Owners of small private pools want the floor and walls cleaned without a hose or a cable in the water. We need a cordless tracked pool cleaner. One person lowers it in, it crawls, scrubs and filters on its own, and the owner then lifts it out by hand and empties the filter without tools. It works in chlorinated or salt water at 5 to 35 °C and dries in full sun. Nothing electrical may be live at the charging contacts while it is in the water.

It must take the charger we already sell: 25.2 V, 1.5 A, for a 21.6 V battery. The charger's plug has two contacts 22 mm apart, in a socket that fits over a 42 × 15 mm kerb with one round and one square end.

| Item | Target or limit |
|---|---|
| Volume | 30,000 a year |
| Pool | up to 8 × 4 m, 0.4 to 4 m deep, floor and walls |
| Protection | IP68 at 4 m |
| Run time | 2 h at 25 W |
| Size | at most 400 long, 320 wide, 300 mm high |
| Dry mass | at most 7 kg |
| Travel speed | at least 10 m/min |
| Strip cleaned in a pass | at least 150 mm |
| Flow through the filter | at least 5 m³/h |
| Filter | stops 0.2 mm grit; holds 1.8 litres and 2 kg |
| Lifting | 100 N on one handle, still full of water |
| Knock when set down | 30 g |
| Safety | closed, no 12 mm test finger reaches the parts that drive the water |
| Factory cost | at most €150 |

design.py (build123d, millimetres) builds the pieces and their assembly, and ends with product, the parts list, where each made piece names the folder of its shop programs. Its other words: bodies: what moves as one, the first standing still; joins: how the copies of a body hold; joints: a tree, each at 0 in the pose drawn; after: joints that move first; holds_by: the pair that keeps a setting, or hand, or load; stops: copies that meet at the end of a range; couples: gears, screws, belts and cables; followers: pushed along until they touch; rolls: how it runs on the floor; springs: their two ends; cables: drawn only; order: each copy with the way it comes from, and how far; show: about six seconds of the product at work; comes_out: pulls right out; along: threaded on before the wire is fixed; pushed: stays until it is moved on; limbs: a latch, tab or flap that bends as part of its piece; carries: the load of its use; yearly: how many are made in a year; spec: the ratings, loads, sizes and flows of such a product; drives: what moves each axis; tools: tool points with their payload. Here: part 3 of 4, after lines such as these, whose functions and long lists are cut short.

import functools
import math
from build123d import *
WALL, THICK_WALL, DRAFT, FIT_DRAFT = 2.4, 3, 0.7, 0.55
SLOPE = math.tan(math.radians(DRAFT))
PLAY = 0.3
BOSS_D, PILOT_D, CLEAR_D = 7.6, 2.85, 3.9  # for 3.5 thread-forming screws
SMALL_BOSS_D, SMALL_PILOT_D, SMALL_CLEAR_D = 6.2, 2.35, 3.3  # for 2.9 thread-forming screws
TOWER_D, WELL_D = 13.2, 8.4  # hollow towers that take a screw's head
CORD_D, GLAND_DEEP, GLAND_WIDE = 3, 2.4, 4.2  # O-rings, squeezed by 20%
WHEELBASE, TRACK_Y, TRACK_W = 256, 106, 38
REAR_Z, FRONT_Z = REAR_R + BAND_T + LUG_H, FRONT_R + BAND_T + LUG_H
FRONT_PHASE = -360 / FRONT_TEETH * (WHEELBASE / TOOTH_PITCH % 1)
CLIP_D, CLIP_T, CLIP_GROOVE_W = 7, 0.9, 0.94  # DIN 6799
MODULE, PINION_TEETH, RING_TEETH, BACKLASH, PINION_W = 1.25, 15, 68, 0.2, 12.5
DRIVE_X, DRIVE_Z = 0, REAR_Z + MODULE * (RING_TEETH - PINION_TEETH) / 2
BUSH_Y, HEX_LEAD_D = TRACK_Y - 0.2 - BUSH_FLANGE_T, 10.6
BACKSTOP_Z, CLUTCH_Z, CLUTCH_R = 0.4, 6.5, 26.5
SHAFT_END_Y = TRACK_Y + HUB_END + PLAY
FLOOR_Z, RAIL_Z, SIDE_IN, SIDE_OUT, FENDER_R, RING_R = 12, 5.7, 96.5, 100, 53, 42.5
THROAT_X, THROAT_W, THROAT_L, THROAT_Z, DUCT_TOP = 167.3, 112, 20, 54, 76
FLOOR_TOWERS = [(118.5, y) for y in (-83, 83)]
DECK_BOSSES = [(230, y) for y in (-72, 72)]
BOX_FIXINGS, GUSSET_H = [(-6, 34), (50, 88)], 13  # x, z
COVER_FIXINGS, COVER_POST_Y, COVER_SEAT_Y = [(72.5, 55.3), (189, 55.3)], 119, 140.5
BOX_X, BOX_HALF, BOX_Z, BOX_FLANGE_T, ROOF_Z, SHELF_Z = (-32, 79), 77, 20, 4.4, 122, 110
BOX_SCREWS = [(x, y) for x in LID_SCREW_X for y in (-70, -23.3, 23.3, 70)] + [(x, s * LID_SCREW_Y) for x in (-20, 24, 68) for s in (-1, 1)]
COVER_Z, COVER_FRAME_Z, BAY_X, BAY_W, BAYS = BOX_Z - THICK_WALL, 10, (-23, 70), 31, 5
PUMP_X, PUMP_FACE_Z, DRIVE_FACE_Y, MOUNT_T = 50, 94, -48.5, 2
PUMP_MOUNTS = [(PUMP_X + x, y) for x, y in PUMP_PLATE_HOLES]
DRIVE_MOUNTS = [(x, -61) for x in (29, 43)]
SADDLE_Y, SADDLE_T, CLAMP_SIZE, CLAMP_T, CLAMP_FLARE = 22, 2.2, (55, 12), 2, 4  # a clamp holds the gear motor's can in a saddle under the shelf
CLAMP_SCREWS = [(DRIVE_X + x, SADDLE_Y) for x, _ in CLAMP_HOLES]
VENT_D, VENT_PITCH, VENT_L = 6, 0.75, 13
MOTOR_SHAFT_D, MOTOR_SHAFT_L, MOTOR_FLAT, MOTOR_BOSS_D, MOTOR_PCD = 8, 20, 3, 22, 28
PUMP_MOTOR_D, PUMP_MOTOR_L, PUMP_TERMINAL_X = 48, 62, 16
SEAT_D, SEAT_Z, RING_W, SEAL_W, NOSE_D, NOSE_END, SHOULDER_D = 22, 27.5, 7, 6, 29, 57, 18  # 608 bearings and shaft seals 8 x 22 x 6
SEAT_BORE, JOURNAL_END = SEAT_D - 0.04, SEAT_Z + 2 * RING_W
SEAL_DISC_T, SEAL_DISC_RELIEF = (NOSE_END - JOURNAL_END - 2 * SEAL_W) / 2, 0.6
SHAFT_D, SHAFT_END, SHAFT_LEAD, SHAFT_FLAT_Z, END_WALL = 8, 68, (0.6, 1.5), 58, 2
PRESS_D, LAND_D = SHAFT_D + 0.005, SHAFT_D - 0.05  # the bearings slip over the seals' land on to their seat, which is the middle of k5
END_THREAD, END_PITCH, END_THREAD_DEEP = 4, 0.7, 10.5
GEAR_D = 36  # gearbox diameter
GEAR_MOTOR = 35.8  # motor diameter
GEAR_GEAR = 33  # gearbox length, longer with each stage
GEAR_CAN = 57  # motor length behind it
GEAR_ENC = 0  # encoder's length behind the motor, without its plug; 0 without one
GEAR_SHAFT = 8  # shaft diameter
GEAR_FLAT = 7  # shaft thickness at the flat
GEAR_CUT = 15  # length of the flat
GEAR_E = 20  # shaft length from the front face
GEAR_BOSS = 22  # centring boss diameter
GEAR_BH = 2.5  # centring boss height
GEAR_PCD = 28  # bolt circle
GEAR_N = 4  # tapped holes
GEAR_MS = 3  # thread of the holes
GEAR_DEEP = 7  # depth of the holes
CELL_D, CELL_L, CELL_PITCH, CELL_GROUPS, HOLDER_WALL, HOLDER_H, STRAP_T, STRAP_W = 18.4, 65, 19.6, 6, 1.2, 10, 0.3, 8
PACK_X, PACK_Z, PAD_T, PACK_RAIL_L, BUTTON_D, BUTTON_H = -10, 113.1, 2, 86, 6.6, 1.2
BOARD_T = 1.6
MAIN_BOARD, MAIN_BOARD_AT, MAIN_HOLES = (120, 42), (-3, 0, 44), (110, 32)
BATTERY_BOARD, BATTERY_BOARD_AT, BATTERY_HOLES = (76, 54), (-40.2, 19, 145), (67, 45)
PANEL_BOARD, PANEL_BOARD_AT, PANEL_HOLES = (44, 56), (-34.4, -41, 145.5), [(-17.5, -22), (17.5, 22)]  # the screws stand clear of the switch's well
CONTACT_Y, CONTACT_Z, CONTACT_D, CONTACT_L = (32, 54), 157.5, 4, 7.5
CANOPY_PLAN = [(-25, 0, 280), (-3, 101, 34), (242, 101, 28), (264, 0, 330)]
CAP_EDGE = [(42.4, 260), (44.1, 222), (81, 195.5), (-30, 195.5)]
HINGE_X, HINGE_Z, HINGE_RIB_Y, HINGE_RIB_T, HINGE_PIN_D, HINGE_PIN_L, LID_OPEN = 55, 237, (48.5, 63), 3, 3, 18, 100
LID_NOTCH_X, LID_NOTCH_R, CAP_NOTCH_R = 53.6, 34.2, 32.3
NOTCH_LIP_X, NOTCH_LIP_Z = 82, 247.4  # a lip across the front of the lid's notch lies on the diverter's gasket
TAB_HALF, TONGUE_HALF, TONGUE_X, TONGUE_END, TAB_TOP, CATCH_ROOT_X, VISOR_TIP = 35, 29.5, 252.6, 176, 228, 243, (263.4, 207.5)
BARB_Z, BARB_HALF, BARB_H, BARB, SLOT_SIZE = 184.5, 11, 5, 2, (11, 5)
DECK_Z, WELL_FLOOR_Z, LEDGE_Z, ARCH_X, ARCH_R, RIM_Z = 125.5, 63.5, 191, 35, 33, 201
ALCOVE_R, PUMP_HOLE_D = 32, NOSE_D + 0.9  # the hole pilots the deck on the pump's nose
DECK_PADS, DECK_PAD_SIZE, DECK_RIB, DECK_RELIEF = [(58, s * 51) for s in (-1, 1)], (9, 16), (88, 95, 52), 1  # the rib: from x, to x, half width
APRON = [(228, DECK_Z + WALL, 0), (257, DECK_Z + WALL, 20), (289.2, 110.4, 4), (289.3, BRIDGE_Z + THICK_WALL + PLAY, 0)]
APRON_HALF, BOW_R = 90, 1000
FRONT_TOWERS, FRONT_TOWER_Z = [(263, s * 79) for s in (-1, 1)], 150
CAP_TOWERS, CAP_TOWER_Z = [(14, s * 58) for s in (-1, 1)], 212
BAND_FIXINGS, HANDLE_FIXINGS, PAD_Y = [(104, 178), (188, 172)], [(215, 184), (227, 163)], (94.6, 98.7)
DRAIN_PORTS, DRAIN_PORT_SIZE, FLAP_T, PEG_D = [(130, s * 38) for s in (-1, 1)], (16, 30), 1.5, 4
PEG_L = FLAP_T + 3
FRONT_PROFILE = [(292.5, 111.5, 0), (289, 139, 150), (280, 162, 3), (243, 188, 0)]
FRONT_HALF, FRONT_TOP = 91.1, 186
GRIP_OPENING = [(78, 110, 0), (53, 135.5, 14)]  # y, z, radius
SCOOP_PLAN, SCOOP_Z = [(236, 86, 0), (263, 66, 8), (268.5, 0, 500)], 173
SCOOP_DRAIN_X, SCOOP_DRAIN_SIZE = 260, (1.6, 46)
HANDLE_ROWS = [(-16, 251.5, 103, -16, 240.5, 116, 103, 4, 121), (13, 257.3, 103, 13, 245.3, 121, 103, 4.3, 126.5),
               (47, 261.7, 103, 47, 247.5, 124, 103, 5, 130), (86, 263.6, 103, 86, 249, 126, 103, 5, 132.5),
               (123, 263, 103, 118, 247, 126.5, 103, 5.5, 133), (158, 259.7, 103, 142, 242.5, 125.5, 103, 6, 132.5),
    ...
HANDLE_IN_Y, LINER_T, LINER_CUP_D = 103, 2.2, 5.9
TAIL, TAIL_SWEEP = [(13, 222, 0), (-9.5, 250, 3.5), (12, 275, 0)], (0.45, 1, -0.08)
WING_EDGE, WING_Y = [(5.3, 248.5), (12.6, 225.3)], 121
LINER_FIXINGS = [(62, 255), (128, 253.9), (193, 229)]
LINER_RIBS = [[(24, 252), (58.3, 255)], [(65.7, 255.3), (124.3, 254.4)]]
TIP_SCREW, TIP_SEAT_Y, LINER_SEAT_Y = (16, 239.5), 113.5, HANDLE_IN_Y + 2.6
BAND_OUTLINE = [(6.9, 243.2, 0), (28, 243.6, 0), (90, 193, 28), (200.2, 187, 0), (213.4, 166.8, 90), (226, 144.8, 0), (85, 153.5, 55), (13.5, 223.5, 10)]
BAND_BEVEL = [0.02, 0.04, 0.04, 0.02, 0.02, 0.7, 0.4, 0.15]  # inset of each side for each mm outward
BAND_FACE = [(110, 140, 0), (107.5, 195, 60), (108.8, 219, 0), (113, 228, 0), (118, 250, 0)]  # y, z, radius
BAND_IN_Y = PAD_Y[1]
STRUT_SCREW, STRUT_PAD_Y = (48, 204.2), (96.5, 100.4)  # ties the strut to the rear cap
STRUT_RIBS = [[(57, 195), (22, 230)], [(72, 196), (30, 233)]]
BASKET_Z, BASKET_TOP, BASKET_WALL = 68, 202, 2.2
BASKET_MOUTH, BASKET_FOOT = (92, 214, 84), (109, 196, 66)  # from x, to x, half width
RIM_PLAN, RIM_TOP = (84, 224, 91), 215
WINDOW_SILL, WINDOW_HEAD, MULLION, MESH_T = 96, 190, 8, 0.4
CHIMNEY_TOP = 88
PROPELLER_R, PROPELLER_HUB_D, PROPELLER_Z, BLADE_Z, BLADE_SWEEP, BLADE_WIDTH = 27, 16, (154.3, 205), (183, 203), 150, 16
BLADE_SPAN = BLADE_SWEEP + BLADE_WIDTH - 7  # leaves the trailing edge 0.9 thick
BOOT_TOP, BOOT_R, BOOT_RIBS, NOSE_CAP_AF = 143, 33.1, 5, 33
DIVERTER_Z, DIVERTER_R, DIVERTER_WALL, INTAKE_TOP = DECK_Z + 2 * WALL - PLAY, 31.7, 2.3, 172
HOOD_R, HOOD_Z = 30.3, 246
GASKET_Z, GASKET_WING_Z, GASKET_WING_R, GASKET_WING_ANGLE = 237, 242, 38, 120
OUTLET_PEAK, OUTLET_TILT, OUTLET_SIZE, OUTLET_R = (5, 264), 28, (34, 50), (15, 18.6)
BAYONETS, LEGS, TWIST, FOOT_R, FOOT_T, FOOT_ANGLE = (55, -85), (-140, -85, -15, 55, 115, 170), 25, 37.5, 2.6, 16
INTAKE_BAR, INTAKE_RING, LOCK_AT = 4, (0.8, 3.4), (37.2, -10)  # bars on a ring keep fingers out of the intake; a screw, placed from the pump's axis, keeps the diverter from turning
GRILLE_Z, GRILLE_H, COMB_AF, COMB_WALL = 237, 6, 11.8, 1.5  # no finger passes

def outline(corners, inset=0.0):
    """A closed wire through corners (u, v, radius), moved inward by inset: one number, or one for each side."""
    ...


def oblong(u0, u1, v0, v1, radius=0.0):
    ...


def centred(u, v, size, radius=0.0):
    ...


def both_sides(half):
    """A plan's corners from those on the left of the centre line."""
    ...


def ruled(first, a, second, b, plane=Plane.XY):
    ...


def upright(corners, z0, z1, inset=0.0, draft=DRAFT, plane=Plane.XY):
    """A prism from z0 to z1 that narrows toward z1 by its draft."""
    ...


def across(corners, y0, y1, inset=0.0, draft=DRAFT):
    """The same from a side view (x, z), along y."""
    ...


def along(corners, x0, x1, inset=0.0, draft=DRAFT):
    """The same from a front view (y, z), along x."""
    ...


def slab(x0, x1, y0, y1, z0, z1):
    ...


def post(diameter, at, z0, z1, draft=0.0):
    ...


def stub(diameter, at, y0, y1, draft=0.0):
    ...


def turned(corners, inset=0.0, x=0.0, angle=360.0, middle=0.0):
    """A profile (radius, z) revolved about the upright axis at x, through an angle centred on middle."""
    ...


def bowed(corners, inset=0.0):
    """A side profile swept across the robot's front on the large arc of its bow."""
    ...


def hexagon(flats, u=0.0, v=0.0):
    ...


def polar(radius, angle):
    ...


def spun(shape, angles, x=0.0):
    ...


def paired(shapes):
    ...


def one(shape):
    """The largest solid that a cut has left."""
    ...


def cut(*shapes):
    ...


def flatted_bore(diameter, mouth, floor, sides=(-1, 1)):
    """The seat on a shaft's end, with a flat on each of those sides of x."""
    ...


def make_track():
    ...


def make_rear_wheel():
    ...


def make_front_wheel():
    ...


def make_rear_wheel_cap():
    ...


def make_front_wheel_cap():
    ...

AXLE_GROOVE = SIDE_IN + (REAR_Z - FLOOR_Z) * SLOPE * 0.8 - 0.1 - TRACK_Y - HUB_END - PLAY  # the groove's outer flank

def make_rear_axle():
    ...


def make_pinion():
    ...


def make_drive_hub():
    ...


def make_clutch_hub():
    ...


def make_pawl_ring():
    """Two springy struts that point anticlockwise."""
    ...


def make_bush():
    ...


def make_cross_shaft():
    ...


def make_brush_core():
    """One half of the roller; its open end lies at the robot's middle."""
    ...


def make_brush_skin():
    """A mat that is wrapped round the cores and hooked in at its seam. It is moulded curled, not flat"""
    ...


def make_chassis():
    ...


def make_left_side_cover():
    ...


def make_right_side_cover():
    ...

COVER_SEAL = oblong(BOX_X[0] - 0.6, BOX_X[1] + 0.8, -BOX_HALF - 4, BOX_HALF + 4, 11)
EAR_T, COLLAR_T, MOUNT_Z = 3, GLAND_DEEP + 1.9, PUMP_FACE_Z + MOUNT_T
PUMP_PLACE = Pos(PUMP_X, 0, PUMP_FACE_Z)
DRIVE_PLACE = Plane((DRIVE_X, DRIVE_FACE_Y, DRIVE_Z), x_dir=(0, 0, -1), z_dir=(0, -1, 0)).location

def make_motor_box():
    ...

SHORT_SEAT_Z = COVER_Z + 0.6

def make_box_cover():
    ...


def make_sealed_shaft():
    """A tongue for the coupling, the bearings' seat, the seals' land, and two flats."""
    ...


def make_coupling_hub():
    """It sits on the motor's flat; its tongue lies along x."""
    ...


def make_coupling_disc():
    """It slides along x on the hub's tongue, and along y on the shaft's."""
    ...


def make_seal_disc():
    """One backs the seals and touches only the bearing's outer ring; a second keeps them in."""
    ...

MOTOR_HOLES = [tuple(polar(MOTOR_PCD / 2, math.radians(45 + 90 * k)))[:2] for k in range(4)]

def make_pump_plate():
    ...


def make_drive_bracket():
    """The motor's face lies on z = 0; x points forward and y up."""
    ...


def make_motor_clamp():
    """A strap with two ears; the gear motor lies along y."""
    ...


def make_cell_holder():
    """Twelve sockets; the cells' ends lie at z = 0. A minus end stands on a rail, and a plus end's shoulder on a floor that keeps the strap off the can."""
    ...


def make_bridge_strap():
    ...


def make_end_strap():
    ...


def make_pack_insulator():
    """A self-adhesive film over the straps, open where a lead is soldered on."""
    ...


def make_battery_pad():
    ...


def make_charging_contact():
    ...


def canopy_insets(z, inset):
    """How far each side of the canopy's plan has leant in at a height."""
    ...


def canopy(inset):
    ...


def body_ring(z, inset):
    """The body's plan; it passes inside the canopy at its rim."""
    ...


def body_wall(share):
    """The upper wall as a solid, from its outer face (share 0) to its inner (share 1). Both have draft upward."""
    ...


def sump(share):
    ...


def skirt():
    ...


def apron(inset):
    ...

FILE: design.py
def bayonet_hook():
    """A hook over one of the diverter's feet, drawn at angle 0, with a guide along the twist and a stop at each end."""
    top, seat, half = DIVERTER_Z + FOOT_T, DECK_Z + 1, FOOT_ANGLE / 2
    hook = turned([(FOOT_R + PLAY, seat), (FOOT_R + 2.7, seat), (FOOT_R + 2.5, top + 2.2), (DIVERTER_R + 1.8, top + 2.2), (DIVERTER_R + 1.8, top), (FOOT_R + PLAY + 0.1, top)], angle=FOOT_ANGLE + 2)
    guide = turned([(FOOT_R + PLAY - 0.1, seat), (FOOT_R + 2.6, seat), (FOOT_R + 2.3, top), (FOOT_R + PLAY, top)], angle=TWIST + 2, middle=half + TWIST / 2 + 1)
    return hook + guide + [turned(oblong(DIVERTER_R + 1.8, FOOT_R + 2.2, seat, z), angle=4, middle=a) for a, z in ((-half - 2, top + 2.2), (half + TWIST + 2, top - 0.2))]


def hook_windows():
    return [turned(oblong(DIVERTER_R + 1.7, FOOT_R + PLAY + 0.1, DECK_Z - 1, DIVERTER_Z + FOOT_T), x=PUMP_X, angle=FOOT_ANGLE + 1.5, middle=a + 0.75) for a in BAYONETS]


def body_slots():
    """Two slots under the barb that the lid's tongue hooks on."""
    return paired([along(centred(SLOT_SIZE[0] / 2 + 2, BARB_Z - SLOT_SIZE[1] / 2 - 0.3, SLOT_SIZE, 1), 245, 260, draft=0)])


def side_screw_holes():
    return paired([stub(d, at, 90, 101) for d, spots in ((SMALL_CLEAR_D, BAND_FIXINGS), (CLEAR_D, HANDLE_FIXINGS)) for at in spots])


def make_body():
    rim = [(-40, RIM_Z - 1.5), (82, RIM_Z), (200, 195.5), (270, 193), (270, 220), (-40, 220)]
    throat = centred(THROAT_X, 0, (THROAT_L, THROAT_W), 4)
    with BuildPart() as body:
        add([body_wall(0), sump(0)])
        add(((apron(0) - apron(WALL)) & upright(oblong(200, 300, -APRON_HALF, APRON_HALF, 8), APRON[-1][1], 140)))
        add(upright(both_sides(CANOPY_PLAN), LEDGE_Z, CAP_EDGE[-1][1] - 0.2, 0.5, 0) & slab(-40, 14, -110, 110, 0, 300))  # flange, flush with the rear cap
        add(paired([skirt()]))
        add([post(TOWER_D + 0.8, at, 119, FRONT_TOWER_Z, DRAFT) - apron(WALL / 2) for at in FRONT_TOWERS])
        add(paired([stub(BOSS_D + 1, at, PAD_Y[0] - 3, PAD_Y[1], 3) for at in BAND_FIXINGS + HANDLE_FIXINGS]))
        cut(body_wall(1), sump(1), across(rim, -110, 110, draft=0), along([(-62, 200), (62, 200), (56, 190.5), (-56, 190.5)], 230, 270, draft=0))
        add(paired([upright(oblong(x - 5, x + 5, PAD_Y[0] - 0.6, PAD_Y[1] - 1.6), DECK_Z + 1, z + 5, draft=0.6) & body_wall(0.5) for x, z in HANDLE_FIXINGS]))
        add([post(TOWER_D + 0.6, at, LEDGE_Z - 10, CAP_TOWER_Z, DRAFT) & (body_wall(0.5) + slab(-50, 50, -99, 99, RIM_Z, CAP_TOWER_Z)) for at in CAP_TOWERS] + [post(BOSS_D + 0.3, at, WELL_FLOOR_Z + 1, WELL_FLOOR_Z + 14, DRAFT) for at in FLOOR_TOWERS])
        add([upright(centred(x, y, (2, 30)), WELL_FLOOR_Z + 1, BASKET_Z, draft=0) for x in (BASKET_FOOT[0] + 6, BASKET_FOOT[1] - 6) for y in (-45, 45)])  # the basket stands on these
        add([post(PEG_D, (x - DRAIN_PORT_SIZE[0] / 2 - 6, y + s * 10), WELL_FLOOR_Z + 1, WELL_FLOOR_Z - PEG_L, FIT_DRAFT) for x, y in DRAIN_PORTS for s in (-1, 1)])
        add(across([(TONGUE_X - 2, BARB_Z), (TONGUE_X + BARB, BARB_Z + 0.1), (TONGUE_X + BARB, BARB_Z + 1), (TONGUE_X - 2, BARB_Z + BARB_H + 0.8)], -BARB_HALF, BARB_HALF, draft=0))
        add(spun(bayonet_hook().translate((PUMP_X, 0, 0)), BAYONETS, PUMP_X))
        add([upright(plan, DECK_Z + WALL - 0.5, DECK_Z + WALL + DECK_RELIEF, draft=30) for plan in [centred(*at, DECK_PAD_SIZE, 2) for at in DECK_PADS] + [oblong(*DECK_RIB[:2], -DECK_RIB[2], DECK_RIB[2], 2)]])
        lock = (PUMP_X + LOCK_AT[0], LOCK_AT[1])
        add([post(SMALL_BOSS_D + 0.4, lock, DECK_Z + 1, z, DRAFT) for z in (DECK_Z - 5, DIVERTER_Z)])  # for the diverter's screw; closed below
        cut(post(SMALL_PILOT_D, lock, DIVERTER_Z, DIVERTER_Z - 8, FIT_DRAFT), post(PUMP_HOLE_D, (PUMP_X, 0), DECK_Z - 1, DECK_Z + 4), post(PUMP_HOLE_D + 2, (PUMP_X, 0), DECK_Z, DECK_Z + 1.1, 45), upright(throat, WELL_FLOOR_Z - 1, WELL_FLOOR_Z + 4, -WALL - 0.1, 0),
            *[upright(centred(x, y, DRAIN_PORT_SIZE, 4), WELL_FLOOR_Z - 1, WELL_FLOOR_Z + 3, draft=0) for x, y in DRAIN_PORTS],
            *hook_windows(),
            *[post(PILOT_D, at, WELL_FLOOR_Z, WELL_FLOOR_Z + 12, FIT_DRAFT) for at in FLOOR_TOWERS], *[post(CLEAR_D, at, DECK_Z - 1, DECK_Z + 4) for at in DECK_BOSSES],
            *[post(WELL_D + 0.8, at, 112, FRONT_TOWER_Z - WALL, DRAFT) + post(CLEAR_D, at, 130, FRONT_TOWER_Z) for at in FRONT_TOWERS],
            *[post(WELL_D + 0.5, at, 180, CAP_TOWER_Z - WALL, DRAFT) + post(CLEAR_D, at, 190, CAP_TOWER_Z) for at in CAP_TOWERS],
            *body_slots(), *side_screw_holes())
    return body.part


def front_form(inset):
    return bowed([*FRONT_PROFILE[1:], (225, FRONT_PROFILE[-1][1], 0), (225, 100, 0), (FRONT_PROFILE[0][0] + 1.3, 100, 0)], [inset, inset, 0, 0, 0, inset])


def front_scoop(depth):
    """The recess round the catch, deepened into its wall."""
    return upright(both_sides(SCOOP_PLAN), 195, SCOOP_Z - depth, -depth, 12)


def front_extent():
    return upright(oblong(220, 310, -FRONT_HALF - 0.2, FRONT_HALF + 0.2), FRONT_PROFILE[0][1], FRONT_TOP, draft=FIT_DRAFT)


def front_openings():
    """The body's room behind the panel, and the grip under it."""
    return [ruled(body_ring(0, -1.1), 110, body_ring(0, -0.25), 200), along([(s * y, z, r) for s in (1, -1) for y, z, r in GRIP_OPENING[::s]], 272, 300, draft=0)]


def make_front_panel():
    lip = ruled(body_ring(0, -3.4), SCOOP_Z - 1, body_ring(0, -2.9), FRONT_TOP - 1.5) & upright(oblong(230, 270, TAB_HALF + 1.5, 90), 160, 200, draft=2)
    with BuildPart() as panel:
        add(front_form(0))
        cut(front_scoop(0), front_form(WALL) - front_scoop(WALL))
        add(paired([lip & front_scoop(WALL / 2) & front_form(0.3)]))
        add([post(BOSS_D - 0.6, at, FRONT_TOWER_Z, 190, -DRAFT) & (front_form(WALL / 2) - front_scoop(WALL / 2)) for at in FRONT_TOWERS])
        add(front_extent(), mode=Mode.INTERSECT)
        cut(upright(centred(SCOOP_DRAIN_X, 0, SCOOP_DRAIN_SIZE, 0.7), SCOOP_Z - WALL - 0.5, SCOOP_Z + 0.5, draft=0))
        cut(*front_openings(), *[post(PILOT_D, at, FRONT_TOWER_Z, 190, FIT_DRAFT) & front_form(0.7 * WALL) for at in FRONT_TOWERS])
    return one(panel.part)


# ---------------------------------------------------------------- handles and side bands
def handle_ring(row, inset, end=False):
    """One section across the arch: over the crest to the ridge, down the bevel and back underneath. The last one closes the arch, with draft."""
    crest_x, crest_z, crest_y, edge_x, edge_z, edge_y, foot_y, bevel, ridge_y = row
    way = Vector(edge_x - crest_x, 0, edge_z - crest_z)
    depth, rise, reach = way.length, ridge_y - crest_y, 3 * bool(inset)
    at = lambda u, y: Vector(crest_x, y, crest_z + end * (1.1 * inset + 0.02 * (y - crest_y))) + way.normalized() * u
    ridge = depth - bevel
    dome = [at(inset - 0.04 * reach, crest_y - reach), at(inset + 0.05 * ridge, crest_y + 0.55 * rise - 0.6 * inset), at(0.3 * ridge + 0.7 * inset, ridge_y - 0.12 * rise - inset), at(ridge - 0.35 * inset, ridge_y - 1.1 * inset)]
    under = [dome[3], at(depth - inset, edge_y - 0.6 * inset), at(depth + 0.7 - inset + 0.04 * reach, foot_y - reach), dome[0]]
    return Wire([Edge.make_bezier(*dome), *Wire.make_polygon(under, close=False).edges()])


@functools.cache
def arch(inset):
    return Solid.make_loft([handle_ring(row, inset, row is HANDLE_ROWS[-1]) for row in HANDLE_ROWS])


def handle_form(inset):
    """The arch, and the wing that turns down from it behind the strut."""
    (x0, z0), (x1, z1) = WING_EDGE
    wing = across([(-14, z0), (x0 + inset / 4, z0), (x1 + inset / 4, z1 - inset), (-14, z1 - inset)], HANDLE_IN_Y - inset, 130, draft=DRAFT)
    return (arch(inset) + (wing & along([(90, z1 - 4), (106, z1 - 4), (WING_Y, z0), (90, z0)], -20, 20, draft=0))) & tail_form(inset)


def tail_form(inset):
    """All that lies ahead of the handle's slanted tail."""
    face = Plane.XZ.offset(-HANDLE_IN_Y) * Face(outline([*TAIL, (330, TAIL[-1][1], 0), (330, 80, 0), (TAIL[0][0], 80, 0)], inset))
    return Solid.extrude(face.translate(Vector(TAIL_SWEEP) * -20), Vector(TAIL_SWEEP) * 60)


def make_left_handle():
    reach = slab(200, 240, 95, 104, 150, 195)  # the two bosses for the body stand out of the arch
    with BuildPart() as handle:
        add(handle_form(0))
        cut(handle_form(WALL))
        for boss, pilot, y, spots in ((SMALL_BOSS_D, SMALL_PILOT_D, LINER_SEAT_Y + LINER_T, LINER_FIXINGS), (BOSS_D - 0.6, PILOT_D, PAD_Y[1], HANDLE_FIXINGS)):
            add([stub(boss, at, y, 140, -FIT_DRAFT) & (arch(WALL / 2) + reach) for at in spots])
            cut(*[stub(pilot, at, y, 140, FIT_DRAFT) & (arch(0.7 * WALL) + reach) for at in spots])
        (x, z), r = TIP_SCREW, BOSS_D / 2  # the boss for the strut's screw, backed by two ribs
        add(across([(x - r, z - r, r - 0.1), (x + r, z - r, r - 0.1), (x + r, z + 7, 0), (x - r, z + 7, 0)], HANDLE_IN_Y, TIP_SEAT_Y - WALL))
        add([across(centred(x + s * (r - 0.6), 252, (2, 20)), 130, LINER_SEAT_Y, draft=FIT_DRAFT) & arch(WALL / 2) for s in (-1, 1)])
        cut(stub(PILOT_D, TIP_SCREW, TIP_SEAT_Y, HANDLE_IN_Y - 1, FIT_DRAFT), across(centred(x, z + 4.2, (3.8, 2), 0.6), TIP_SEAT_Y, HANDLE_IN_Y + 1))
    return handle.part


def make_right_handle():
    with BuildPart() as handle:
        add(make_left_handle().mirror(Plane.XZ))
    return handle.part


def make_left_liner():
    """Closes the inner side of the handle and of the strut's tip."""
    room = arch(WALL + PLAY) & tail_form(WALL + PLAY)
    with BuildPart() as liner:
        add(room & slab(-20, 260, HANDLE_IN_Y, HANDLE_IN_Y + LINER_T, 193, 280))
        add([stub(LINER_CUP_D + 3, at, HANDLE_IN_Y + 1, LINER_SEAT_Y + LINER_T, 2) for at in LINER_FIXINGS])
        add(across([(0, 251.5), (24, 251.5), (24, 245), (38, 230), (15.5, 226)], HANDLE_IN_Y - LINER_T, HANDLE_IN_Y, draft=0))
        add([across([(x, z + s) for s in (-1, 1) for x, z in rib[::-s]], HANDLE_IN_Y + 1, HANDLE_IN_Y + 10) for rib in LINER_RIBS])
        cut(*[stub(SMALL_CLEAR_D, at, 100, 110) + stub(LINER_CUP_D, at, LINER_SEAT_Y, 102, -2) for at in LINER_FIXINGS])
    return liner.part


def make_right_liner():
    with BuildPart() as liner:
        add(make_left_liner().mirror(Plane.XZ))
    return liner.part


def band_form(inset):
    y0, y1 = BAND_IN_Y - bool(inset), 119
    lean = lambda y: [inset * math.hypot(1, bevel) + bevel * (y - BAND_IN_Y - 1.5) for bevel in BAND_BEVEL]
    return ruled(outline(BAND_OUTLINE, lean(y0)), -y0, outline(BAND_OUTLINE, lean(y1)), -y1, Plane.XZ) & along([(90, 140, 0), *BAND_FACE, (90, 250, 0)], -10, 240, [0] + [inset] * (len(BAND_FACE) - 1) + [0, 0], 0)


BAND_RELIEF = [(90, 140), (BAND_IN_Y, 140), (BAND_IN_Y, 189), (101.5, 191.5), (101.5, 223), (HANDLE_IN_Y + 0.1, 225), (HANDLE_IN_Y + 0.1, 260), (90, 260)]  # clears canopy and liner


def strut_slot():
    """Takes the handle's boss."""
    return across(oblong(TIP_SCREW[0] - 4.3, TIP_SCREW[0] + 4.3, TIP_SCREW[1] - 4.3, 255, 4.2), TIP_SEAT_Y - WALL, 100, draft=-1)


def make_left_side_band():
    bosses = [(at, PAD_Y[1]) for at in BAND_FIXINGS] + [(STRUT_SCREW, STRUT_PAD_Y[1])]
    with BuildPart() as band:
        add(band_form(0))
        cut(band_form(WALL))
        add([across([(x, z + s) for s in (-1, 1) for x, z in rib[::-s]], 100, 120, draft=-FIT_DRAFT) & band_form(WALL / 2) for rib in STRUT_RIBS])
        cut(along(BAND_RELIEF, -10, 240, draft=0))
        add([stub(SMALL_BOSS_D + 0.4, at, y, 120, -DRAFT) & band_form(WALL / 2) for at, y in bosses] + [stub(WELL_D + 3.6, TIP_SCREW, TIP_SEAT_Y - WALL, 122, -1) & band_form(0.4)])
        cut(*[stub(SMALL_PILOT_D, at, y, 106.6, FIT_DRAFT) for at, y in bosses], stub(WELL_D - 0.8, TIP_SCREW, TIP_SEAT_Y, 125, -1), stub(CLEAR_D, TIP_SCREW, 100, 125),
            strut_slot())
    return band.part


def make_right_side_band():
    with BuildPart() as band:
        add(make_left_side_band().mirror(Plane.XZ))
    return band.part


# ---------------------------------------------------------------- filter basket
def basket_plan(z, inset=0.0):
    t = (z - BASKET_Z) / (BASKET_TOP - BASKET_Z)
    rear, front, half = (a + (b - a) * t for a, b in zip(BASKET_FOOT, BASKET_MOUTH))
    return rear + inset, front - inset, half - inset


def basket_form(inset, z0, z1):
    rings = [oblong(rear, front, -half, half, 6 - inset) for rear, front, half in (basket_plan(z, inset) for z in (z0, z1))]
    return ruled(outline(rings[0]), z0, outline(rings[1]), z1)


def basket_face(side):
    """The plane of a wall's inner face, and its width at the sill and at the head of the windows."""
    ends = []
    for z in (WINDOW_SILL, WINDOW_HEAD):
        rear, front, half = basket_plan(z, BASKET_WALL)
        ends.append({"front": [(front, -half, z), (front, half, z)], "rear": [(rear, half, z), (rear, -half, z)], "left": [(front, half, z), (rear, half, z)], "right": [(rear, -half, z), (front, -half, z)]}[side])
    (a, b), (c, d) = ([Vector(p) for p in pair] for pair in ends)
    plane = Plane((a + b) / 2, x_dir=b - a, z_dir=(b - a).cross(c - a))
    return plane, [plane.to_local_coords(p) for p in (a, b, d, c)]


def mesh_outline(side, margin):
    """A wall's mesh in the plane of that wall; it reaches margin under the frame."""
    a, b, d, c = basket_face(side)[1]
    corner = 8
    return [(a.X + corner - margin, a.Y - margin, 2), (b.X - corner + margin, b.Y - margin, 2), (d.X - corner + margin, d.Y + margin, 2), (c.X + corner - margin, c.Y + margin, 2)]


BASKET_SIDES, MESH_LAP = ("front", "rear", "left", "right"), 3


def mesh_panel(side):
    with BuildPart() as mesh:
        with BuildSketch() as blank:
            add(Face(outline(mesh_outline(side, MESH_LAP))))
        extrude(blank.sketch, MESH_T)
    return mesh.part


def make_front_mesh():
    return mesh_panel("front")


def make_rear_mesh():
    return mesh_panel("rear")


def make_left_mesh():
    return mesh_panel("left")


def make_right_mesh():
    return mesh_panel("right")


RIM_OUTLINE = oblong(*RIM_PLAN[:2], -RIM_PLAN[2], RIM_PLAN[2], 14)
CHIMNEY = centred(THROAT_X, 0, (THROAT_L + 2 * WALL + 1, THROAT_W + 2 * WALL + 1), 6.5)
FLAP_PEGS = [(THROAT_X + THROAT_L / 2 + 9.5, y) for y in (-40, 0, 40)]


def basket_window(side, reach):
    return upright(mesh_outline(side, 0), -0.2, reach, draft=-12, plane=basket_face(side)[0])


def make_basket():
    with BuildPart() as basket:
        add([basket_form(0, BASKET_Z, BASKET_TOP), upright(RIM_OUTLINE, BASKET_TOP - BASKET_WALL, BASKET_TOP, -1, 0)])
        cut(basket_form(BASKET_WALL, BASKET_Z + BASKET_WALL, BASKET_TOP + 1))
        add(upright(CHIMNEY, BASKET_Z + 1, CHIMNEY_TOP, -2))
        add(upright(RIM_OUTLINE, BASKET_TOP - 1, BASKET_TOP + 1.5, 2.1, 5) - upright(RIM_OUTLINE, BASKET_TOP - 1, BASKET_TOP + 1.5, 3.6, -5))  # a tongue locates the rim
        add([basket_face(side)[0] * slab(-MULLION / 2, MULLION / 2, BASKET_Z + 1.3 - WINDOW_SILL, WINDOW_HEAD - WINDOW_SILL + 8, -1.2, 1) for side in BASKET_SIDES[:2]])
        add([post(PEG_D + 1, at, BASKET_Z + 1, CHIMNEY_TOP, DRAFT) + post(PEG_D, at, CHIMNEY_TOP, CHIMNEY_TOP + PEG_L, FIT_DRAFT) for at in FLAP_PEGS])
        cut(upright(CHIMNEY, BASKET_Z, CHIMNEY_TOP))
        for side in BASKET_SIDES:
            plane = basket_face(side)[0]
            window = basket_window(side, 4)
            cut(window - plane * slab(-MULLION / 2, MULLION / 2, -9, 120, -2, 5) if side in BASKET_SIDES[:2] else window, plane * mesh_panel(side))
    return basket.part


def make_basket_rim():
    """A channel welded on the basket's flange, with the grip in front and two studs behind."""
    plan, grip = RIM_OUTLINE, oblong(RIM_PLAN[1] - 6.5, RIM_PLAN[1] + 4, -49, 49, 4)
    mouth = oblong(BASKET_MOUTH[0] + 2.2, BASKET_MOUTH[1] - 2.2, 2.2 - BASKET_MOUTH[2], BASKET_MOUTH[2] - 2.2, 4)
    studs = [centred(RIM_PLAN[0] + 21, s * 79.5, (16, 9), 4) for s in (-1, 1)]
    with BuildPart() as rim:
        add([upright(plan, BASKET_TOP, RIM_TOP, draft=1), upright(grip, BASKET_TOP + 3, RIM_TOP + 7, draft=4)])
        add([upright(stud, RIM_TOP - 2, RIM_TOP + 5, draft=4) for stud in studs])
        cut(upright(mouth, BASKET_TOP, RIM_TOP + 1, -0.3, 1) - [upright(stud, RIM_TOP - 2, RIM_TOP + 6, draft=4) for stud in studs],
            upright(plan, BASKET_TOP, RIM_TOP - 2, 2, 1) - upright(mouth, BASKET_TOP - 1, RIM_TOP, -1.8, -1), upright(grip, BASKET_TOP, RIM_TOP + 5, 1.9, 4),
            *[upright(stud, RIM_TOP - 3, RIM_TOP + 3, 1.9, 4) for stud in studs])
    return rim.part


INLET_FLAP = oblong(THROAT_X - THROAT_L / 2 - 6, FLAP_PEGS[0][0] + 5.5, -THROAT_W / 2 - 6, THROAT_W / 2 + 6, 5)
DRAIN_FLAP = oblong(-DRAIN_PORT_SIZE[0] / 2 - 11, DRAIN_PORT_SIZE[0] / 2 + 4, -DRAIN_PORT_SIZE[1] / 2 - 4, DRAIN_PORT_SIZE[1] / 2 + 4, 4)
DRAIN_PEGS, PEG_HOLE_D = [(-DRAIN_PORT_SIZE[0] / 2 - 6, s * 10) for s in (-1, 1)], 3


def flap(corners, pegs):
    with BuildPart() as sheet:
        with BuildSketch() as blank:
            add(Face(outline(corners)))
            with Locations(*pegs):
                Circle(PEG_HOLE_D / 2, mode=Mode.SUBTRACT)
        extrude(blank.sketch, FLAP_T)
    return sheet.part


def make_inlet_flap():
    return flap(INLET_FLAP, FLAP_PEGS)


def make_drain_flap():
    return flap(DRAIN_FLAP, DRAIN_PEGS)


# ---------------------------------------------------------------- pump; each piece stands on the pump's axis
def nose_radius(z):
    return (NOSE_D + 0.7) / 2 - (z - PUMP_FACE_Z - SEAT_Z + 1.5) * SLOPE


def make_boot():
    seat, step = DECK_Z + WALL, (BOOT_TOP - DECK_Z - 2 * WALL) / BOOT_RIBS
    radius = lambda k: BOOT_R - 5.4 - 1.9 * k
    ribs = [corner for k in range(BOOT_RIBS) for corner in ((radius(k), seat + WALL + k * step, 0), (radius(k) - 0.1, seat + WALL + (k + 1) * step, 1))]
    grip = 0.945 * nose_radius(BOOT_TOP)  # stretched over the nose
    with BuildPart() as boot:
        with BuildSketch(Plane.XZ) as section:
            add(Face(outline([(radius(0) - 2.6, seat), (BOOT_R, seat), (BOOT_R, seat + WALL), *ribs, (grip, BOOT_TOP), (grip, BOOT_TOP - 3), (radius(BOOT_RIBS - 1) - 2.4, BOOT_TOP - 3)])))
        revolve(section.sketch, Axis.Z)
    return boot.part


NOSE_CAP_Z, NOSE_TOP = BOOT_TOP + 2 * PLAY, PUMP_FACE_Z + NOSE_END


def make_nose_cap():
    """Pressed on the taper of the pump's nose, it keeps the boot on, and is prised off to renew the seals."""
    with BuildPart() as cap:
        add(upright([(u, v, 2) for u, v, _ in hexagon(NOSE_CAP_AF)], NOSE_CAP_Z, NOSE_TOP + 2, draft=1))
        chamfer(cap.faces().sort_by(Axis.Z)[-1].edges(), 0.8)
        cut(post(2 * nose_radius(BOOT_TOP) - 0.09, (0, 0), BOOT_TOP, NOSE_TOP, DRAFT), post(SHAFT_D + 1, (0, 0), NOSE_TOP - 1, NOSE_TOP + 3))
    return cap.part


def make_slinger():
    with BuildPart() as ring:
        with BuildSketch() as blank:
            Circle(10.5)
            Circle(SHAFT_D / 2 + 0.1, mode=Mode.SUBTRACT)
        extrude(blank.sketch, 1)
    return ring.part


def propeller_blade(width, radius):
    """A helical sector, width degrees wide."""
    sector = Face(Wire([Edge.make_line(polar(5, 0), polar(radius, 0)), Edge.make_three_point_arc(*(polar(radius, math.radians(width * k / 2)) for k in range(3))),
                        Edge.make_line(polar(radius, math.radians(width)), polar(5, math.radians(width))), Edge.make_three_point_arc(*(polar(5, math.radians(width * k / 2)) for k in (2, 1, 0)))]))
    return Solid.extrude_linear_with_rotation(sector.translate((0, 0, BLADE_Z[0])), (0, 0, BLADE_Z[0]), (0, 0, BLADE_Z[1] - BLADE_Z[0]), BLADE_SWEEP)


def blade_outline():
    """The disc that the blades sweep; their leading edges are raked."""
    return turned([(0, BLADE_Z[0] - 1), (10, BLADE_Z[0] - 1), (PROPELLER_R, BLADE_Z[0] + 3, 8), (PROPELLER_R, BLADE_Z[1] + 1), (0, BLADE_Z[1] + 1)], middle=-20)


def under_blade(radius):
    """All that lies below one blade."""
    span = BLADE_SWEEP + BLADE_WIDTH
    return propeller_blade(span + 10, radius + 1).rotate(Axis.Z, BLADE_WIDTH / 2) & turned([(5.5, BLADE_Z[0]), (radius, BLADE_Z[0]), (radius + 0.36, BLADE_Z[1]), (5.5, BLADE_Z[1])], angle=span + 2, middle=span / 2)


def make_propeller():
    end = PUMP_FACE_Z + SHAFT_END
    with BuildPart() as propeller:
        add([post(PROPELLER_HUB_D, (0, 0), BLADE_Z[0], z, DRAFT + 0.2) for z in PROPELLER_Z])
        add(spun(under_blade(PROPELLER_HUB_D / 2 + 0.01), (0, 180)))  # the hub's draft is reversed under the blades
        add(spun(propeller_blade(BLADE_WIDTH, PROPELLER_R + 1) & blade_outline() & turned(oblong(0, 2 * PROPELLER_R, *PROPELLER_Z), angle=BLADE_SPAN + 10, middle=BLADE_SPAN / 2 - 5), (0, 180)))
        cut(flatted_bore(LAND_D, PROPELLER_Z[0], end), post(END_THREAD + 0.5, (0, 0), end - 1, end + 3), post(9.2, (0, 0), end + END_WALL, PROPELLER_Z[1], -FIT_DRAFT))
    return propeller.part


def diverter_radius(z):
    return DIVERTER_R + (HOOD_R - DIVERTER_R) * (z - DIVERTER_Z) / (HOOD_Z - DIVERTER_Z)


def diverter_form(inset):
    """A tube, and a hood that leads from it to the oval outlet, which looks up and rearward."""
    (length, width), (rear, front), tilt = OUTLET_SIZE, OUTLET_R, math.radians(OUTLET_TILT)
    plane = Plane((OUTLET_PEAK[0], 0, OUTLET_PEAK[1]), x_dir=(math.cos(tilt), 0, math.sin(tilt)), z_dir=(-math.sin(tilt), 0, math.cos(tilt)))
    outlet = outline([(-length, -width / 2, rear), (0, -width / 2, front), (0, width / 2, front), (-length, width / 2, rear)], inset)
    low, top = DIVERTER_Z - inset, HOOD_Z - 0.6 * inset
    angles = [math.atan2(point.Y, point.X + length / 2) for point in (edge @ 0 for edge in outlet.order_edges())]
    outlet = (plane * outlet).translate((0, 0, -0.8 * inset))
    arcs = [[polar(diverter_radius(top) - inset, a + (b - a) % math.tau * k / 2) + Vector(0, 0, top) for k in range(3)] for a, b in zip(angles, angles[1:] + angles[:1])]
    form = Solid.make_loft([Wire([Edge.make_three_point_arc(*arc) for arc in arcs]), outlet], ruled=True)
    lip = [Solid.extrude(Face(outlet), (0, 0, 0.8 * inset + 0.1))] if inset == DIVERTER_WALL else []
    return form + [*lip, Solid.make_cone(diverter_radius(low) - inset, diverter_radius(top) - inset, top - low, Plane.XY.offset(low))]


def intake_slots():
    """The gaps between the diverter's legs, each parted by a bar; a ring just over the boot ties the bars' feet."""
    halves = [(DIVERTER_R * math.sin(math.radians((b - a) / 2 - 9.5)), (a + b) / 2) for a, b in zip(LEGS, (*LEGS[1:], LEGS[0] + 360))]
    (low, sill), bar = (DIVERTER_Z + z for z in INTAKE_RING), INTAKE_BAR / 2
    slots = [(along([(s * bar, sill, 2), (s * half, sill, 2), (s * (half - 1), INTAKE_TOP, 2), (s * bar, INTAKE_TOP, 2)][::s], 20, 36, draft=0), middle) for half, middle in halves for s in (-1, 1)]
    slots += [(along(oblong(-half, half, DIVERTER_Z - 1, low), 20, 36, draft=0), middle) for half, middle in halves]
    return [slot.rotate(Axis.Z, middle) for slot, middle in slots]


def make_diverter():
    with BuildPart() as diverter:
        add(diverter_form(0))
        cut(diverter_form(DIVERTER_WALL), *intake_slots())
        add([turned(oblong(DIVERTER_R - 1.5, FOOT_R, DIVERTER_Z, DIVERTER_Z + FOOT_T), angle=FOOT_ANGLE, middle=a) for a in BAYONETS])
        top = DIVERTER_Z + FOOT_T
        add(turned(oblong(DIVERTER_R - 1.5, math.hypot(*LOCK_AT) + 4, DIVERTER_Z, top), angle=FOOT_ANGLE, middle=LEGS[2]))  # an ear for the screw
        cut(post(SMALL_CLEAR_D, LOCK_AT, DIVERTER_Z - 1, top + 1))
        cut(*spun(along([(-5.5, top - 0.9), (-2, top + 0.1), (-5.5, top + 0.1)], DIVERTER_R + 0.3, FOOT_R + 1, draft=0), BAYONETS))  # ramps draw the feet down on the boot
    return diverter.part


def make_diverter_gasket():
    """It shuts the suction side: a band fills the cap's notch, and a wing lies under the lid's. It folds as the diverter is drawn out."""
    bore = lambda z: diverter_radius(z) - 0.4  # stretched over the tube
    with BuildPart() as gasket:
        with BuildSketch(Plane.XZ) as section:
            add(Face(outline([(bore(GASKET_Z), GASKET_Z), (DIVERTER_R, GASKET_Z), (CAP_NOTCH_R + 0.1, GASKET_WING_Z), (CAP_NOTCH_R + 0.05, HOOD_Z - 0.6), (DIVERTER_R, HOOD_Z), (bore(HOOD_Z), HOOD_Z)])))
        revolve(section.sketch, Axis.Z)
        add(turned(oblong(DIVERTER_R, GASKET_WING_R, GASKET_WING_Z, HOOD_Z + 1), angle=GASKET_WING_ANGLE) & canopy(WALL).translate((-PUMP_X, 0, 0.2)))
        cut(slab(NOTCH_LIP_X + 0.5 - PUMP_X, 50, -40, 40, GASKET_Z, HOOD_Z + 2))  # the basket passes
    return gasket.part


def make_outlet_grille():
    radius, pitch = diverter_radius(GRILLE_Z) - DIVERTER_WALL, COMB_AF + COMB_WALL
    cells = [(pitch * (i + j / 2) - pitch / 2, pitch * j * math.sqrt(3) / 2) for i in range(-4, 5) for j in range(-2, 3)]
    with BuildPart() as grille:
        add(post(2 * radius, (0, 0), GRILLE_Z, GRILLE_Z + GRILLE_H, DRAFT))
        room = post(2 * radius - 3.4, (0, 0), GRILLE_Z - 1, GRILLE_Z + GRILLE_H + 1, DRAFT)
        holes = [upright(hexagon(COMB_AF), GRILLE_Z - 1, GRILLE_Z + GRILLE_H + 1).rotate(Axis.Z, 30).translate((u, v, 0)) & room for u, v in cells if math.hypot(u, v) < radius + 1]
        cut(*[hole for hole in holes if hole and hole.volume > 25])
    return grille.part


# ---------------------------------------------------------------- bought parts
def pan_screw(d, length, head_d, head_h, point):
    tip = d * (0.1 if point > 1 else 0.38)
    with BuildPart() as screw:
        with BuildSketch(Plane.XZ) as section:
            add(Face(outline([(0, -length), (tip, -length), (d / 2, point - length), (d / 2, 0), (head_d / 2, 0), (head_d / 2, head_h, 0.45 * head_h), (0, head_h)])))
        revolve(section.sketch, Axis.Z)
        cut(*spun(across([(-0.55 * d, head_h + 0.1), (0.55 * d, head_h + 0.1), (0.15 * d, 0.3 * head_h), (-0.15 * d, 0.3 * head_h)], -0.11 * d, 0.11 * d, draft=0), (0, 90)))
    return screw.part


def tapping_screw(d, length):
    return pan_screw(d, length, round(1.89 * d, 1), 0.83 * d, 0.8 * d)


def tube(bore, outside, length):
    with BuildPart() as ring:
        with BuildSketch() as section:
            Circle(outside / 2)
            Circle(bore / 2, mode=Mode.SUBTRACT)
        extrude(section.sketch, length)
    return ring.part


def pin(diameter, length, edge):
    with BuildPart() as part:
        Cylinder(diameter / 2, length, align=(Align.CENTER, Align.CENTER, Align.MIN))
        chamfer(part.edges().filter_by(GeomType.CIRCLE), edge)
    return part.part


WASHER_D, WASHER_BORE, WASHER_T = 17, 4.3, 1.2


def make_hub_washer():
    return tube(WASHER_BORE, WASHER_D, WASHER_T)


def make_e_clip():
    with BuildPart() as clip:
        add(tube(CLIP_D, 2 * CLIP_D, CLIP_T))
        cut(upright([(0, -2.9), (8, -2.2), (8, 2.2), (0, 2.9)], 0, CLIP_T, draft=0))
    return clip.part

def make_lip_seal():
    """DIN 3760 form A; the open side faces the water, and the room between the two seals is packed with silicone grease."""
    r, h = LAND_D / 2, (SEAT_D - LAND_D) / 2
    case = [(0.93, 0), (1, 0.1), (1, 0.9), (0.93, 1), (0.76, 1), (0.72, 0.95), (0.72, 0.28)]
    lip = [(0.3, 0.28), (0.25, 0.42), (0.3, 0.56), (0.3, 0.76), (0.36, 0.8), (0.36, 0.88), (0.3, 0.95), (0.23, 0.95), (0, 0.72), (0.205, 0.28), (0.22, 0)]
    with BuildPart() as seal:
        with BuildSketch(Plane.XZ) as section:
            Polygon(*[(r + a * h, b * SEAL_W) for a, b in case + lip], align=None)
        revolve(section.sketch, Axis.Z)
    return seal.part


def o_ring(path):
    """An O-ring as it lies in its gland."""
    with BuildPart() as ring:
        add(Solid.sweep(Face(Wire.make_circle(CORD_D / 2, Plane(path.position_at(0), z_dir=path.tangent_at(0)))), path))
    return ring.part


def make_gear_gearbox():
    with BuildPart() as box:
        with Locations((0, 0, -GEAR_GEAR / 2)):
            Cylinder(GEAR_D / 2, GEAR_GEAR)
        chamfer(box.edges(), 0.4)
        with BuildSketch(Plane.XY.offset(-GEAR_DEEP - 1), Plane.XY.offset(2 - GEAR_GEAR)):
            Circle(GEAR_D / 2)
            Circle(GEAR_D / 2 - 0.4, mode=Mode.SUBTRACT)
        extrude(amount=0.5, mode=Mode.SUBTRACT)  # joints of front cover, ring gear and motor flange
        with Locations((0, 0, GEAR_BH / 2)):
            Cylinder(GEAR_BOSS / 2, GEAR_BH)
        with PolarLocations(GEAR_PCD / 2, GEAR_N, 45):
            Cylinder(GEAR_MS / 2, 2 * GEAR_DEEP, mode=Mode.SUBTRACT)
        Cylinder(GEAR_SHAFT / 2 + 0.1, 2 * GEAR_DEEP, mode=Mode.SUBTRACT)
    return box.part


def make_gear_motor():
    end = -GEAR_GEAR - GEAR_CAN
    with BuildPart() as motor:
        with Locations((0, 0, end + GEAR_CAN / 2)):
            Cylinder(GEAR_MOTOR / 2, GEAR_CAN)
        fillet(motor.edges().group_by(Axis.Z)[0], GEAR_MOTOR * 0.03)
        with Locations((0, 0, end + GEAR_CAN * 0.45)):
            Cylinder(GEAR_MOTOR / 2 + 0.08, GEAR_CAN * 0.6)  # flux ring rolled round the can
        if GEAR_ENC:
            with Locations((0, 0, end - GEAR_ENC / 2)):
                Cylinder(GEAR_MOTOR * 0.45, GEAR_ENC)  # encoder under its cap
            with Locations((0, -GEAR_MOTOR * 0.2, end - GEAR_ENC - 2)):
                Box(15, 5, 5)  # six-way plug
            with Locations((0, -GEAR_MOTOR * 0.2, end - GEAR_ENC - 3)):
                Box(13, 3.6, 4, mode=Mode.SUBTRACT)
        else:
            with Locations((0, 0, end - 1)):
                Cylinder(GEAR_MOTOR * 0.16, 2)  # rear bearing
            with Locations((GEAR_MOTOR * 0.33, 0, end - 2.5), (-GEAR_MOTOR * 0.33, 0, end - 2.5)):
                Box(0.5, GEAR_MOTOR * 0.09, 7)  # terminals
    return motor.part


def make_gear_shaft():
    with BuildPart() as shaft:
        with Locations((0, 0, (GEAR_E - GEAR_DEEP) / 2)):
            Cylinder(GEAR_SHAFT / 2, GEAR_E + GEAR_DEEP)
        chamfer(shaft.edges().group_by(Axis.Z)[-1], 0.4)
        with Locations((GEAR_FLAT, 0, GEAR_E - GEAR_CUT / 2)):
            Box(GEAR_SHAFT, GEAR_SHAFT, GEAR_CUT, mode=Mode.SUBTRACT)  # the flat
    return shaft.part


def make_pump_motor():
    with BuildPart() as motor:
        add([post(PUMP_MOTOR_D, (0, 0), 0, -PUMP_MOTOR_L), post(MOTOR_BOSS_D, (0, 0), 0, GEAR_BH), post(11, (0, 0), -PUMP_MOTOR_L, -PUMP_MOTOR_L - 2)])
        add([upright(centred(s * PUMP_TERMINAL_X, 0, (0.5, 3.2)), -PUMP_MOTOR_L, -PUMP_MOTOR_L - 5, draft=0) for s in (-1, 1)])
        cut(post(MOTOR_SHAFT_D + 0.2, (0, 0), -GEAR_DEEP, 3), *[post(GEAR_MS, at, 0, -GEAR_DEEP) for at in MOTOR_HOLES],
            *[turned(oblong(PUMP_MOTOR_D / 2 - 0.4, PUMP_MOTOR_D, -z, 0.6 - z)) for z in (8, PUMP_MOTOR_L - 9)])
    return motor.part


def make_pump_motor_shaft():
    with BuildPart() as shaft:
        add(post(MOTOR_SHAFT_D, (0, 0), -GEAR_DEEP, MOTOR_SHAFT_L))
        cut(slab(MOTOR_FLAT, MOTOR_SHAFT_D, -MOTOR_SHAFT_D, MOTOR_SHAFT_D, 5, MOTOR_SHAFT_L))
    return shaft.part


def make_cell():
    with BuildPart() as cell:
        add([pin(CELL_D, CELL_L - BUTTON_H, 0.4), post(BUTTON_D, (0, 0), CELL_L - BUTTON_H, CELL_L)])
    return cell.part


def make_vent():
    with BuildPart() as vent:
        add([post(VENT_D, (0, 0), 0, VENT_L), upright(centred(0, 0, (11, 11), 3), 0, -3.5, draft=8)])
    return vent.part


def round_o_ring(bore, cord):
    with BuildPart() as ring:
        Torus((bore + cord) / 2, cord / 2)
    return ring.part


def make_hinge_pin():
    """ISO 8743: three grooves raise ridges along its middle half."""
    with BuildPart() as part:
        add(pin(HINGE_PIN_D, HINGE_PIN_L, 0.3))
        cut(*spun(upright([(HINGE_PIN_D / 2 - 0.4, 0), (HINGE_PIN_D / 2, -0.3), (HINGE_PIN_D / 2, 0.3)], HINGE_PIN_L / 4, 0.75 * HINGE_PIN_L, draft=0), (0, 120, 240)))
    return part.part


def make_push_on_washer():
    with BuildPart() as washer:
        add(tube(PEG_D - 0.1, 11.5, 0.3))
        cut(*spun(slab(0, 4, -0.3, 0.3, 0, 1), range(0, 360, 60)))
    return washer.part


def make_desiccant():
    with BuildPart() as bag:
        Box(34, 20, 8, align=(Align.CENTER, Align.CENTER, Align.MIN))
        fillet(bag.edges(), 2.5)
    return bag.part


PLUG_PITCH, PLUG_H, SIDE_PLUG_REACH, SIDE_PLUG_WIRE_Z = 2.5, 9, 11, 3.4


def plug(ways):
    """A keyed XH plug in its socket, about the middle of its row of pins."""
    length = PLUG_PITCH * (ways + 1) - 0.1
    with BuildPart() as pair:
        add([slab(-length / 2, length / 2, -3.4, 2.35, 0, 7), slab(0.8 - length / 2, length / 2 - 0.8, -2.6, 1.6, 7, PLUG_H)])
        cut(*[slab(s * (length / 2 - 2) - 0.5, s * (length / 2 - 2) + 0.5, 1.8, 2.4, 3, 7) for s in (-1, 1)])
    return pair.part


def side_plug(ways):
    """The same with side entry; its wires leave toward -y."""
    length = PLUG_PITCH * (ways + 1) - 0.1
    with BuildPart() as pair:
        add([slab(-length / 2, length / 2, -9.2, 2.3, 0, 6.1), slab(0.8 - length / 2, length / 2 - 0.8, -SIDE_PLUG_REACH, -9.2, 1.3, 5.5)])
        cut(*[slab(s * (length / 2 - 2) - 0.5, s * (length / 2 - 2) + 0.5, -9.3, -5, 5.5, 6.2) for s in (-1, 1)])
    return pair.part


# ---------------------------------------------------------------- places
def facing(point, way, x_dir=None):
    return Plane(point, x_dir=x_dir, z_dir=way).location


def wheel_place(front, side, y=TRACK_Y):
    phase = math.radians(FRONT_PHASE * front)
    return facing((WHEELBASE * front, side * y, FRONT_Z if front else REAR_Z), (0, side, 0), (math.sin(phase), 0, -math.cos(phase)))


def well_side(z):
    """The inner face of the body's side wall."""
    return CANOPY_PLAN[1][1] - canopy_insets(RIM_Z - 3, WALL + 0.45)[1] - 2.1 - (RIM_Z + 4 - z) * SLOPE * 0.8


SIDES, UP, DOWN, FORE, AFT = (-1, 1), (0, 0, 1), (0, 0, -1), (1, 0, 0), (-1, 0, 0)
MAIN_PLACE = facing(MAIN_BOARD_AT, UP, (0, 1, 0))
BATTERY_PLACE = facing(BATTERY_BOARD_AT, FORE, (0, 1, 0))
PANEL_PLACE = facing(PANEL_BOARD_AT, AFT, (0, -1, 0))
MAIN_PLUGS = {"battery": (3, 44, 14, 0), "drive": (2, 28, 14, 0), "pump": (2, 12, 14, 0), "panel": (5, -20, 14, 0)}  # ways; x, y and angle on the board
BATTERY_PLUGS = {"taps": (5, 24, 9, 90), "pack": (2, 24, -5, 90), "charger": (3, -22, 19, 90)}
BATTERY_PADS = [(29, -13), (29, -17), (26, -21)]
PANEL_PADS = [(-15.5, PLUG_PITCH * k - 15) for k in range(5)]


def on_board(place, spot):
    return place * Pos(spot[1], spot[2], BOARD_T) * Rot(0, 0, spot[3])


def inward(at, y, side):
    return facing((at[0], side * y, at[1]), (0, -side, 0))


def outward(at, y, side):
    return facing((at[0], side * y, at[1]), (0, side, 0))


if __name__ == "__main__":
    screw, short_screw, long_screw = (tapping_screw(3.5, length) for length in (13, 9.5, 32))
    small_screw, peg_washer, contact_ring = tapping_screw(2.9, 9.5), make_push_on_washer(), round_o_ring(CONTACT_D, 1.5)
    motor_screw, end_screw = pan_screw(3, 8, 5.6, 2.4, 0.36), pan_screw(4, 10, 8, 3.1, 0.48)
    track, rear_wheel, front_wheel, rear_disc, front_disc = make_track(), make_rear_wheel(), make_front_wheel(), make_rear_wheel_cap(), make_front_wheel_cap()
    axle, clip, bush, core, washer = make_rear_axle(), make_e_clip(), make_bush(), make_brush_core(), make_hub_washer()
    shaft, lip_seal, seal_disc, coupling_hub, coupling_disc = make_sealed_shaft(), make_lip_seal(), make_seal_disc(), make_coupling_hub(), make_coupling_disc()
    inner_ring, outer_ring = tube(SHAFT_D, 12.5, RING_W), tube(12.6, SEAT_D, RING_W)
    cell, holder, bridge, end_strap, pad = make_cell(), make_cell_holder(), make_bridge_strap(), make_end_strap(), make_battery_pad()
    contact, drain_flap, hinge_pin = make_charging_contact(), make_drain_flap(), make_hinge_pin()
    two_way, pawl_ring, insulator = plug(2), make_pawl_ring(), make_pack_insulator()
    noses, pump = (DRIVE_PLACE, PUMP_PLACE), Pos(PUMP_X, 0, 0)
    bracket_place = facing((DRIVE_X, DRIVE_FACE_Y, DRIVE_Z), (0, -1, 0), FORE)
    pack = Pos(PACK_X, 0, PACK_Z)
    assembly = Compound(children=[
        Location() * make_chassis(),  # Chassis-1
        *[Pos(0, s * (TRACK_Y + TRACK_W / 2), 0) * track for s in SIDES],  # Track
        *[wheel_place(0, s) * rear_wheel for s in SIDES],  # Rear wheel
        *[wheel_place(1, s) * front_wheel for s in SIDES],  # Front wheel
        *[wheel_place(0, s) * rear_disc for s in SIDES],  # Rear wheel cap
        *[wheel_place(1, s) * front_disc for s in SIDES],  # Front wheel cap
        *[wheel_place(0, s, SHAFT_END_Y) * axle for s in SIDES],  # Rear axle
        *[wheel_place(0, s, SHAFT_END_Y + AXLE_GROOVE - CLIP_T) * Rot(0, 0, -90 * s) * clip for s in SIDES],  # E-clip
        *[wheel_place(1, s, BUSH_Y) * bush for s in SIDES],  # Bush
        wheel_place(1, 1, 0) * make_cross_shaft(),  # Cross shaft-1
        wheel_place(1, -1) * make_drive_hub(),  # Drive hub-1
        wheel_place(1, 1) * make_clutch_hub(),  # Clutch hub-1
        *[wheel_place(1, 1, TRACK_Y + z) * pawl_ring for z in (BACKSTOP_Z, CLUTCH_Z + WALL)],  # Pawl ring
        *[wheel_place(1, s, 0) * core for s in SIDES],  # Brush core
        wheel_place(1, 1, 0) * make_brush_skin(),  # Brush skin-1
        *[wheel_place(1, s, SHAFT_END_Y) * washer for s in SIDES],  # Hub washer
        *[wheel_place(1, s, SHAFT_END_Y + WASHER_T) * end_screw for s in SIDES],  # End screw
        Location() * make_right_side_cover(),  # Right side cover-1
        Location() * make_left_side_cover(),  # Left side cover-1
        *[outward(at, COVER_SEAT_Y, s) * long_screw for s in SIDES for at in COVER_FIXINGS],  # Side cover screw
        Location() * make_motor_box(),  # Motor box-1
        *[outward(at, SIDE_OUT, s) * screw for s in SIDES for at in BOX_FIXINGS],  # Block screw
        *[nose * Pos(0, 0, SEAT_Z + k * RING_W) * inner_ring for nose in noses for k in (0, 1)],  # Bearing inner ring
        *[nose * Pos(0, 0, SEAT_Z + k * RING_W) * outer_ring for nose in noses for k in (0, 1)],  # Bearing outer ring
        *[nose * Pos(0, 0, JOURNAL_END + SEAL_DISC_T + k * SEAL_W) * lip_seal for nose in noses for k in (0, 1)],  # Lip seal
        *[nose * Pos(0, 0, z) * seal_disc for nose in noses for z in (JOURNAL_END, NOSE_END - SEAL_DISC_T)],  # Seal disc
        *[nose * shaft for nose in noses],  # Sealed shaft
        *[nose * coupling_hub for nose in noses],  # Coupling hub
        *[nose * coupling_disc for nose in noses],  # Coupling disc
        *[nose * Pos(0, 0, SHAFT_END + END_WALL) * end_screw for nose in noses],  # End screw
        DRIVE_PLACE * Pos(0, 0, SHAFT_END + END_WALL - PINION_W) * make_pinion(),  # Pinion-1
        bracket_place * make_gear_gearbox(),  # Gearbox-1
        bracket_place * make_gear_motor(),  # Gear motor-1
        DRIVE_PLACE * make_gear_shaft(),  # Gear motor shaft-1
        bracket_place * make_drive_bracket(),  # Drive bracket-1
        PUMP_PLACE * make_pump_motor(),  # Pump motor-1
        PUMP_PLACE * make_pump_motor_shaft(),  # Pump motor shaft-1
        PUMP_PLACE * make_pump_plate(),  # Pump plate-1
        *[place * Pos(*at, MOUNT_T) * motor_screw for place in (bracket_place, PUMP_PLACE) for at in MOTOR_HOLES],  # Motor screw
        *[facing((*at, PUMP_FACE_Z), DOWN) * screw for at in DRIVE_MOUNTS + PUMP_MOUNTS],  # Mount screw
        Pos(DRIVE_X, SADDLE_Y, DRIVE_Z) * make_motor_clamp(),  # Motor clamp-1
        *[facing((*at, MOUNT_Z - WALL), DOWN) * small_screw for at in CLAMP_SCREWS],  # Clamp screw
        Location() * make_box_cover(),  # Box cover-1
        Pos(0, 0, BOX_Z + GLAND_DEEP / 2) * o_ring(outline(COVER_SEAL)),  # Cover O-ring-1
        *[facing((*at, SHORT_SEAT_Z), DOWN) * short_screw for at in BOX_SCREWS[:4]],  # Short cover screw
        *[facing((*at, COVER_Z), DOWN) * screw for at in BOX_SCREWS[4:]],  # Cover screw
